Hand-over after the visit to a sequencing laboratory.

They clean up samples with magnetic beads in 384-well microplates. They need a magnetic separation plate: a passive stand that holds the beads at the well floors while a pipette or washer draws the liquid off from above. It is used on the bench and on a robot deck. We expect to sell 200 a year.

**What it mates with**
- Microplate: footprint 127.76 x 85.48 mm, within 0.25; 24 x 16 wells at 4.5 mm, centred; skirt walls 1.27 mm thick. The undersides of the flat wells lie 1 to 2 mm above the plate's base, depending on make.
- Deck nest: takes that same footprint. It has guides 10 mm high round the outside and a square-cornered centre pad, 110 x 74 mm and 8 mm high. Nests are at 164 x 107 mm pitch, and neighbouring nests must stay usable, also for a second unit.

**What it must do**
- Collect the beads within 90 s, in the same place in every well.
- Accept a plate set down 2 mm off centre, and leave it no more than 0.6 mm off in either direction.
- Some makes place their wells up to 0.3 mm to one side across the width. The lab wants to correct for that itself, once per make.
- Leave 60 mm free on each long side for finger and thumb.
- Carry 40 N when a pipetting head touches down.
- Weigh under 800 g.
- Work from 4 to 50 °C and survive spills and wiping with detergent or 70 % ethanol. It is never autoclaved.

**Money and making**
Works cost should stay under €400. The maker is a small precision machine shop. There is no budget for moulds or dies, and one person assembles at a bench.

# The design

**What the wells ask of the magnets**

Beads move towards stronger field, so the pull depends on how steeply the field changes. One slab magnet under the whole plate gives a nearly even field over the middle wells, and little pull there. Ninety-six larger magnets, each between four wells, put every well centre 3.2 mm off a magnet's axis (2.25 x √2). The beads then gather towards a different corner in each of the four. The brief wants the same place in every well, so each well gets its own magnet: 384 of them at 4.5 mm.

The magnets are 3 mm across and 6 mm long, nickel-plated NdFeB of 52 MGOe. Their 3.15 mm bores leave 1.35 mm of metal between them, and 1.0 mm at the 3.5 mm mouths. A 4 mm magnet with the same glue gap would leave only 0.35 mm. Cost also speaks for a catalogue size: ten cents more per magnet adds €38 to a €400 product.

All stand north up, so the assembler feeds every one the same way. The price is that neighbours repel, and that the field reaches well beyond the plate.

**Reaching up inside the skirt**

The pull fades fast with distance. I estimate 0.24 T in a middle well on a 0.9 mm floor that touches the magnet, and 0.16 T with a gap of 0.4 mm, both still to be tested. I therefore allow a gap of 0.5 mm at most.

The well floors lie 1 to 2 mm above the plate's base, so the magnets must rise inside the skirt. I end them 1.5 mm above the ledge that takes the skirt. Wells at 1 to 1.5 mm rest on the magnets with no gap. Wells at 1.5 to 2 mm leave the skirt on the ledge and a gap of 0.5 mm or less.

A 1 mm deck, 123.8 x 81.6 mm, supports the magnets to within 0.7 mm of their tops. With the deck centred, its edge is 2.3 mm from the finger faces. On a plate of nominal size, a 1.27 mm skirt passes with 0.3 mm to spare across the width, even when the plate lies against one side; on the smallest plate 0.06 mm is left. A 0.5 mm chamfer leads in thicker skirts.

**One plane for 384 tops**

Blind bores would make each magnet's height depend on its own drilled depth, and repulsion would lift magnets while the glue is wet. I drill through instead and stand the magnets on a 2 mm steel plate. It attracts them once they are close and gives them one common seat. It has to be magnetic and withstand spills, so it is ferritic stainless 430; austenitic stainless would not attract them.

The holder is aluminium 6061-T6, which leaves the field alone. A relief 0.4 mm deep under the bores lets out air and surplus epoxy, so neither holds a magnet off its seat.

**A block that can be moved sideways**

Boring the magnets straight into the base saves a part, but then nothing can follow a make whose wells sit 0.3 mm to one side. So holder, steel and magnets form a block that lies loose on the base. It has 0.5 mm of room to each side finger and 0.1 mm to each end finger.

Two opposed pairs of M4 x 6 set screws press on the holder's long edges. A quarter turn moves the block 0.18 mm. The steel plate is 0.2 mm smaller all round than the holder, so fingers and screws touch only the holder.

**Guiding the plate without walling it in**

The foot has the plate's own footprint, so whatever guides the plate must stand outside it. A continuous wall would block finger and thumb. Eight fingers, each 9.5 mm wide, leave 83.5 mm free on the long sides.

Their faces stand 128.4 and 86.2 mm apart. The smallest plate can move 0.45 mm lengthwise and 0.49 mm across from centre. Above the upright faces, slopes at 30 degrees from upright widen the opening by 2.5 mm a side.

Side fingers are 6 mm thick, to give the set screws thread: 5.5 mm when centred, 5.0 mm at full trim. End fingers carry no screws and are 3 mm thick.

**A wide tray on a standard foot**

The fingers need a tray of 134.4 x 98.2 mm, which overhangs the foot. The foot is 14 mm high and keeps its full outline straight for 11 mm, so the tray clears the 10 mm nest guides.

The hollow underneath, 119 x 77 x 10 mm, clears the pad with half a millimetre of shift each way. It also takes out about 246 g (91 cm³ at 2.7 g/cm³). A solid foot would put the unit near 940 g.

The set screws load the overhang. At 0.3 N·m each pushes with about 375 N (torque / (0.2 x 4 mm)). The finger root sees 375 x 3.5 / 57 mm³ = 23 MPa. The 3 mm tray is worse off: about 145 MPa beside the foot, if a strip only as wide as the finger carries the load. A 3 mm root radius thickens that section to 4.6 mm and brings it to about 75 MPa, well below the alloy's yield of roughly 250.

**Making 200 a year without tooling**

The base is milled from one plate of 6061-T6 in two set-ups, then cross-drilled, tapped and anodised black. A casting would waste less metal but needs tooling. Separate fingers would add eight joints to locate. The shape leaves room for an end mill round every finger.

The holder's outline, deck, bores and threads are cut in one set-up, so the grid stays true to the edges that locate it. It is then turned over, faced and relieved, and anodised red. The steel plate is laser-cut and countersunk.

The magnets' field reaches people who can't see the magnets under a plate, so the base needs a warning, which isn't in the model yet. After anodising, a laser is to mark each long side of the tray, between the fingers, with "MAGNETS: KEEP IMPLANTS 0.3 m AWAY". In letters 2.5 mm high the line is about 68 mm long. It fits the strip of 83.5 x 6 mm that stays in view beside a seated plate. A glued label would have edges for ethanol to lift.

Magnets, four M2.5 x 6 countersunk stack screws and four set screws are bought. The screws are stainless 304.

**Putting it together against the repulsion**

1. Run flange sealant round the holder's rim, against spills, and lay it on the steel plate.
2. Drive the four stack screws from below. Their heads sink 0.2 mm, so the block lies flat.
3. Wearing eye protection, push each magnet through a guide tube into epoxy, down to the steel. Check the polarity of each finished row, then cover it with a bar. Cure clamped under a flat plate.
4. Check the height of the tops.
5. Lower the block between the fingers, run in the set screws, centre it and tighten.

**Check against the brief**

- Nest: met. The foot is 127.76 x 85.48 mm; it clears the pad by 2 mm in height and the guides by 1 mm before the root radius starts.
- Neighbouring nests: met. Two units side by side leave 8.8 mm.
- Beads within 90 s, in the same place: to be tested. I expect 30 to 60 s. Corner wells probably pull about 1.6 times as hard as middle ones.
- Plate 2 mm off centre: met; the slopes alone catch 2.5 mm.
- Rest position within 0.6 mm: met at the wells, with 0.5 mm for the smallest plate, turning included. The block's end play can add 0.1 mm between wells and magnets lengthwise, which uses up nearly all the margin.
- Correction of 0.3 mm: met, with 0.5 mm each way. At 0.3 mm a plate of nominal size has almost no room left beside the deck; with smaller plates, or more correction, the deck's chamfer does the guiding.
- Finger room: met, 83.5 mm.
- 40 N: met. I size for 50 N, which is 0.13 N per magnet when spread over all 384. The 7 mm roof over the hollow, taken as a beam across 77 mm, sees about 1 MPa.
- Mass: met, about 690 g.
- 4 to 50 °C: to be tested. I rate the unit to 60 °C, the limit I assume for the magnets, which the supplier has to confirm.
- Spills and wiping: to be tested. Anodising, stainless steel and sealant serve it.
- €400: not costed. Catalogue magnets, glued drilled bores and the absence of tooling serve it.

Some weak spots stay open. The stray field may need 0.2 m to fall to 0.5 mT, so people with implants should keep 0.3 m away; the marking that is to tell them so must be added to the base before release. A plate with a rim wider than 1.8 mm stands on the deck, and with wells more than 1 mm above its base it does not suit. Nothing stops a plate going in the wrong way round, which turns a correction of 0.3 mm into an error of 0.6 mm: the base needs a mark for well A1, or the lab must tell us that its own check is enough. Decks with tighter nests need a free place beside the unit.

design.py (build123d, millimetres) builds the pieces and their assembly, and ends with product, the parts list, where each made piece names the folder of its shop programs. Its other words: bodies: what moves as one, the first standing still; joins: how the copies of a body hold; joints: a tree, each at 0 in the pose drawn; after: joints that move first; holds_by: the pair that keeps a setting, or hand, or load; lifts_off: kept on by its weight, or free to be pulled out; stops: copies that meet at the end of a range; order: each copy with the way it comes from, and how far; show: about six seconds of the product at work; comes_out: pulls right out; carries: the load of its use; yearly: how many are made in a year; spec: the ratings, loads, sizes and flows of such a product.

FILE: design.py
"""384-well magnetic separation plate on a high-profile registration base."""
from math import ceil, radians, tan

from build123d import *


# Base: a foot, a tray and eight guide fingers in one piece
FOOT_L, FOOT_W, FOOT_H, FOOT_R = 127.76, 85.48, 14, 2  # ANSI/SLAS 1 microplate footprint
HOLLOW_L, HOLLOW_W, HOLLOW_H, HOLLOW_R = 119, 77, 10, 7  # clears a nest's pad of 111 x 75 with square corners
TRAY_T, TRAY_R = 3, 1.5  # the tray needs a robot deck of 164 x 107 pitch, or a free nest beside it
ROOT_R = 3  # under the overhang of the tray, which carries the thrust of the set screws
NEST_L, NEST_W = 128.4, 86.2  # between the fingers: nest for an ANSI/SLAS 1 microplate
FINGER_W, FINGER_H = 9.5, 17
SIDE_FINGER_T, SIDE_FINGER_X = 6, 46.5
END_FINGER_T, END_FINGER_Y = 3, 25.4
LEAD_IN, LEAD_ANGLE = 2.5, 30
SET_D, SET_L, SET_PITCH, SET_KEY = 4, 6, 0.7, 2  # ISO 4026 M4x6
SET_RISE, SET_MOUTH_D = 3.5, 4.2

# Magnet block: the holder on its steel backing plate
COLUMNS, ROWS, PITCH = 24, 16, 4.5  # ANSI/SLAS 4 well positions
MAGNET_D = 3
MAGNET_L = 6
BORE_D = 3.15  # leaves a glue line round the magnet after anodising
MOUTH_D = 3.5  # lead-in of the bores and threads
END_PLAY = 0.1  # the end fingers centre the holder lengthwise within this
TRIM = 0.5  # the set screws shift it this far each way across
# A flat-bottomed 384-well plate has its wells 1 to 2 above its base, and they must lie within 0.5 of the magnets.
# The magnets end 1.5 above the ledge: lower wells rest on them, and with higher ones the skirt rests on the ledge.
LEDGE_T, DECK_H = 4.5, 1
# The fingers guide an ANSI/SLAS 2 skirt of 1.27 clear past the deck, and the lead-in takes skirts to 1.8.
# A plate with a wider rim stands level on the deck, 0.5 below the magnets' tops.
DECK_L, DECK_W, DECK_CUT, DECK_LEAD_IN = 123.8, 81.6, 5, 0.5
RELIEF_L, RELIEF_W, RELIEF_H, RELIEF_R = 111, 75, 0.4, 7  # under the bores: vents them and takes the surplus glue
BACKING_T, BACKING_R = 2, 1.5
BACKING_INSET = 0.2  # keeps its cut edge off the fingers and the set screws
SCREW_X, SCREW_Y = 58.5, 16
SCREW_D, SCREW_L, SCREW_PITCH, SCREW_HEAD, SCREW_KEY = 2.5, 6, 0.45, 5.6, 1.5  # ISO 10642 M2.5x6
CLEARANCE_D, SINK_D = 3.4, 6  # sinks the heads 0.2 into the backing plate's underside

TRAY_L, TRAY_W = NEST_L + 2 * END_FINGER_T, NEST_W + 2 * SIDE_FINGER_T
TRAY_Z = FOOT_H + TRAY_T
TOP_Z = TRAY_Z + FINGER_H
SET_Z = TRAY_Z + SET_RISE
LEAD_H = LEAD_IN / tan(radians(LEAD_ANGLE))
HOLDER_Z = TRAY_Z + BACKING_T
HOLDER_L, HOLDER_W, HOLDER_T = NEST_L - 2 * END_PLAY, NEST_W - 2 * TRIM, LEDGE_T + DECK_H
BACKING_L, BACKING_W = HOLDER_L - 2 * BACKING_INSET, HOLDER_W - 2 * BACKING_INSET

SCREW_PLACES = [(i * SCREW_X, j * SCREW_Y) for i, j in ((-1, -1), (1, -1), (1, 1), (-1, 1))]
SET_PLACES = [(i * SIDE_FINGER_X, side) for side in (-1, 1) for i in (-1, 1)]
ON_FLOOR = (Align.CENTER, Align.CENTER, Align.MIN)
HANGING = (Align.CENTER, Align.CENTER, Align.MAX)


def finger_outline(inner, thickness):
    """Side view of a guide finger: an upright face with a lead-in above it."""
    outer = inner + thickness
    return [(inner, TRAY_Z), (outer, TRAY_Z), (outer, TOP_Z), (inner + LEAD_IN, TOP_Z), (inner, TOP_Z - LEAD_H)]


def make_base():
    with BuildPart() as base:
        with BuildSketch():
            RectangleRounded(FOOT_L, FOOT_W, FOOT_R)
        extrude(amount=FOOT_H)
        with BuildSketch():
            RectangleRounded(HOLLOW_L, HOLLOW_W, HOLLOW_R)
        extrude(amount=HOLLOW_H, mode=Mode.SUBTRACT)
        with BuildSketch(Plane.XY.offset(FOOT_H)):
            RectangleRounded(TRAY_L, TRAY_W, TRAY_R)
        extrude(amount=TRAY_T)
        fillet(base.faces().filter_by(Plane.XY).filter_by_position(Axis.Z, FOOT_H, FOOT_H)[0].inner_wires()[0].edges(), ROOT_R)
        # Thick fingers on the long sides, thin ones on the ends
        with BuildSketch(Plane.YZ.offset(-SIDE_FINGER_X), Plane.YZ.offset(SIDE_FINGER_X)):
            Polygon(*finger_outline(NEST_W / 2, SIDE_FINGER_T), align=None)
            mirror(about=Plane.YZ)
        extrude(amount=FINGER_W / 2, both=True)
        with BuildSketch(Plane.XZ.offset(-END_FINGER_Y), Plane.XZ.offset(END_FINGER_Y)):
            Polygon(*finger_outline(NEST_L / 2, END_FINGER_T), align=None)
            mirror(about=Plane.YZ)
        extrude(amount=FINGER_W / 2, both=True)
        # M4 threads through the thick fingers
        with Locations(*[Location((x, side * TRAY_W / 2, SET_Z), (-90 * side, 0, 0)) for x, side in SET_PLACES]):
            CounterSinkHole(SET_D / 2, SET_MOUTH_D / 2, SIDE_FINGER_T, counter_sink_angle=90)
    return base.part


def make_magnet_holder():
    with BuildPart() as holder:
        Box(HOLDER_L, HOLDER_W, LEDGE_T, align=ON_FLOOR)
        with BuildSketch(Plane.XY.offset(LEDGE_T)) as deck:
            Rectangle(DECK_L, DECK_W)
            chamfer(deck.vertices(), DECK_CUT)
        extrude(amount=DECK_H)
        chamfer(holder.edges().group_by(Axis.Z)[-1], DECK_LEAD_IN)
        with BuildSketch():
            RectangleRounded(RELIEF_L, RELIEF_W, RELIEF_R)
        extrude(amount=RELIEF_H, mode=Mode.SUBTRACT)
        with Locations((0, 0, HOLDER_T)):
            with Locations(*SCREW_PLACES):
                CounterSinkHole(SCREW_D / 2, MOUTH_D / 2, counter_sink_angle=90)  # M2.5 threads
            with GridLocations(PITCH, PITCH, COLUMNS, ROWS):
                CounterSinkHole(BORE_D / 2, MOUTH_D / 2, counter_sink_angle=90)
    return holder.part


def make_backing_plate():
    """Ferritic steel: the magnets pull themselves down on to it, which brings their tops into one plane."""
    with BuildPart() as plate:
        with BuildSketch():
            RectangleRounded(BACKING_L, BACKING_W, BACKING_R)
        extrude(amount=BACKING_T)
        with Locations(*[Location((x, y, 0), (180, 0, 0)) for x, y in SCREW_PLACES]):
            CounterSinkHole(CLEARANCE_D / 2, SINK_D / 2, counter_sink_angle=90)
    return plate.part


def make_magnet():
    """Nickel-plated NdFeB, 52 MGOe, axial."""
    with BuildPart() as magnet:
        Cylinder(MAGNET_D / 2, MAGNET_L, align=ON_FLOOR)
        chamfer(magnet.edges().filter_by(GeomType.CIRCLE), 0.2)
    return magnet.part


def make_stack_screw():
    with BuildPart() as screw:
        Cylinder(SCREW_D / 2, SCREW_L, align=HANGING)
        chamfer(screw.edges().sort_by(Axis.Z)[0], 0.25)
        Cone(SCREW_D / 2, SCREW_HEAD / 2, (SCREW_HEAD - SCREW_D) / 2, align=HANGING)
        with BuildSketch():
            RegularPolygon(SCREW_KEY / 2, 6, major_radius=False)
        extrude(amount=-1.1, mode=Mode.SUBTRACT)
    return screw.part


def make_set_screw():
    with BuildPart() as screw:
        Cylinder(SET_D / 2, SET_L, align=HANGING)
        chamfer(screw.edges().sort_by(Axis.Z)[0], 0.5)
        with BuildSketch():
            RegularPolygon(SET_KEY / 2, 6, major_radius=False)
        extrude(amount=-2.3, mode=Mode.SUBTRACT)
    return screw.part


HEAD_Z = TRAY_Z + (SINK_D - SCREW_HEAD) / 2
SET_Y = HOLDER_W / 2 + SET_L  # the points bear on the holder's long edges

if __name__ == "__main__":
    magnet, stack_screw, set_screw = make_magnet(), make_stack_screw(), make_set_screw()
    wells = GridLocations(PITCH, PITCH, COLUMNS, ROWS)
    assembly = Compound(children=[
        Location((0, 0, 0)) * make_base(),  # Base-1
        Location((0, 0, TRAY_Z)) * make_backing_plate(),  # Backing plate-1
        Location((0, 0, HOLDER_Z)) * make_magnet_holder(),  # Magnet holder-1
        *[Location((0, 0, HOLDER_Z)) * well * magnet for well in wells],  # Magnet
        *[Location((x, y, HEAD_Z), (180, 0, 0)) * stack_screw for x, y in SCREW_PLACES],  # Stack screw
        *[Location((x, side * SET_Y, SET_Z), (-90 * side, 0, 0)) * set_screw for x, side in SET_PLACES],  # Set screw
    ])

MAGNETS = [f"Magnet-{n + 1}" for n in range(COLUMNS * ROWS)]
STACK_SCREWS = [f"Stack screw-{n + 1}" for n in range(len(SCREW_PLACES))]
SET_SCREWS = {f"set screw {n + 1}": f"Set screw-{n + 1}" for n in range(len(SET_PLACES))}
SET_TURNS = ceil((TRAY_W - HOLDER_W) / 2 / SET_PITCH)  # until the point leaves the finger
SET_ADVANCE = -360 * TRIM / SET_PITCH  # until the block meets the opposite fingers
SLACK = dict.fromkeys(SET_SCREWS, 360)
PAIR = {side: [name for name, (_, at) in zip(SET_SCREWS, SET_PLACES) if at == side] for side in (-1, 1)}
GIVEN_WAY = {side: {**dict.fromkeys(PAIR[-side], 360), "trim": -side * TRIM} for side in PAIR}
ON_KEY = {"grip": "Set screw-1", "at": [-SIDE_FINGER_X, -SET_Y, SET_Z], "hold": "Base-1", "source": "usual torque for an M4 set screw",
          "by": [["Set screw-1", "Magnet holder-1"], ["Set screw-1", "Base-1"], "thread preload from a 2 mm hexagon key"]}
PLATE_SEAT = [0, 0, HOLDER_Z + LEDGE_T]
PLATE_TRAVEL = TOP_Z - HOLDER_Z - LEDGE_T

product = {
    "name": "384-well magnetic separation plate with registration base",
    "yearly": 200,
    "pieces": {
        "Base": {"folder": "base", "material": "aluminium 6061-T6", "finish": "black anodised"},
        "Magnet holder": {"folder": "magnet_holder", "material": "aluminium 6061-T6", "finish": "#9a2339 anodised"},
        "Backing plate": {"folder": "backing_plate", "material": "stainless steel 430", "finish": "stainless steel"},
        "Magnet": {"bought": "MAGNET 3x6", "material": "magnet NdFeB", "finish": "nickel"},
        "Stack screw": {"bought": "ISO10642 M2.5x6", "material": "stainless steel 304", "finish": "stainless steel"},
        "Set screw": {"bought": "ISO4026 M4x6", "material": "stainless steel 304", "finish": "stainless steel"},
    },
    "bodies": {
        "base": ["Base-1"],
        "block": ["Magnet holder-1", "Backing plate-1", *STACK_SCREWS, *MAGNETS],
        **{name: [copy] for name, copy in SET_SCREWS.items()},
    },
    "joins": [
        *[[copy, "Magnet holder-1", "glue"] for copy in MAGNETS],
        *[[copy, "Backing plate-1", "magnet"] for copy in MAGNETS],
    ],
    "joints": [
        # A screw backs out at any time; only to advance does it need the block and the opposite pair to give way
        *[{"name": name, "type": "screw", "on": "base", "moves": name, "at": [x, side * SET_Y, SET_Z],
           "axis": [0, side, 0], "pitch": SET_PITCH, "range": [SET_ADVANCE, 360 * SET_TURNS], "after": GIVEN_WAY[side], "comes_out": True}
          for name, (x, side) in zip(SET_SCREWS, SET_PLACES)],
        # All four screws hold the block. It lifts out with one pair slack, and the other pair keeps the setting
        {"name": "trim", "type": "slide", "on": "base", "moves": "block", "at": [0, 0, TRAY_Z], "axis": [0, 1, 0],
         "range": [-TRIM, TRIM], "after": SLACK, "lifts_off": True, "holds_by": ["Set screw-1", "Magnet holder-1"]},
    ],
    "stops": [{"joint": "trim", "at": end, "between": ["Magnet holder-1", "Base-1"]} for end in (-TRIM, TRIM)],
    "carries": [{"on": ["Magnet holder-1"], "newtons": 50}],  # a filled plate, and a pipetting head that touches down
    "order": [
        {"put": ["Base-1"]},
        {"group": "block", "steps": [
            {"put": ["Backing plate-1"]},
            {"put": ["Magnet holder-1"], "from": [0, 0, 1], "travel": 10},  # its rim on flange sealant, against spills
            {"put": STACK_SCREWS, "from": [0, 0, -1], "travel": 10},
            # Neighbours repel a magnet until it is within 0.4 of the steel: each is pushed home in epoxy through a guide tube,
            # a bar covers each finished row, and the block cures clamped under a flat plate
            {"put": MAGNETS, "from": [0, 0, 1], "travel": 10},
        ]},
        {"put": ["@block"], "from": [0, 0, 1], "travel": 25},
        {"put": ["Set screw-1", "Set screw-2"], "from": [0, -1, 0], "travel": 10},
        {"put": ["Set screw-3", "Set screw-4"], "from": [0, 1, 0], "travel": 10},
    ],
    "show": [
        {"move": dict.fromkeys(PAIR[1], 360), "seconds": 1},
        {"move": {**dict.fromkeys(PAIR[-1], SET_ADVANCE), "trim": TRIM}, "seconds": 1.2},
        {"move": dict.fromkeys(PAIR[-1], 0), "seconds": 1},
        {"move": dict.fromkeys(PAIR[1], -SET_ADVANCE), "seconds": 0.5},
        {"move": {**dict.fromkeys(PAIR[1], 0), "trim": 0}, "seconds": 1.2},
    ],
    "spec": {
        "mates": [["Base-1", "SBS plate"], ["Base-1", "SBS nest"], ["Magnet holder-1", "wells 384"]],
        "meets": ["water", "ethanol"],
        "range_c": [4, 60],
        "size": [TRAY_L, TRAY_W, TOP_Z],
        "grams": 690,
        "acts": [
            {"act": "lift", "mate": "bench", "from": 0, "to": 20, "grip": "Base-1", "at": [0, -TRAY_W / 2, TRAY_Z - TRAY_T / 2],
             "by": ["weight"], "curve": [[0, 0], [0.5, 7], [20, 7]], "source": "worked"},
            {"act": "slacken a set screw", "joint": "set screw 1", "from": 0, "to": 360, **ON_KEY,
             "curve": [[0, 250], [20, 10], [360, 5]]},
            {"act": "centre the magnets", "joint": "trim", "from": -TRIM, "to": 0, "grip": "Magnet holder-1", "hold": "Base-1",
             "at": [0, -HOLDER_W / 2, SET_Z], "by": [["Backing plate-1", "Base-1"]],
             "curve": [[-TRIM, 1.4], [-TRIM / 2, 1.1], [0, 1.1]], "source": "worked"},
            {"act": "tighten a set screw", "joint": "set screw 1", "from": 360, "to": 0, **ON_KEY,
             "curve": [[360, 5], [20, 10], [0, 300]]},
            {"act": "plate in nest", "mate": "SBS plate", "from": 0, "to": PLATE_TRAVEL, "hold": "Base-1", "at": PLATE_SEAT,
             "by": ["skirt rubbing on the lead-ins", "well floors landing on the magnets, or the skirt on the ledge"],
             "curve": [[0, -0.6], [LEAD_H, -0.3], [PLATE_TRAVEL - 0.2, -0.5], [PLATE_TRAVEL, 1.5]], "source": "worked"},
            {"act": "plate out of nest", "mate": "SBS plate", "from": PLATE_TRAVEL, "to": 0, "hold": "Base-1", "at": PLATE_SEAT,
             "by": ["weight of the filled plate", "skirt rubbing on the fingers"],
             "curve": [[PLATE_TRAVEL, 1], [LEAD_H, 0.8], [0, 0.6]], "source": "worked"},
        ],
    },
}
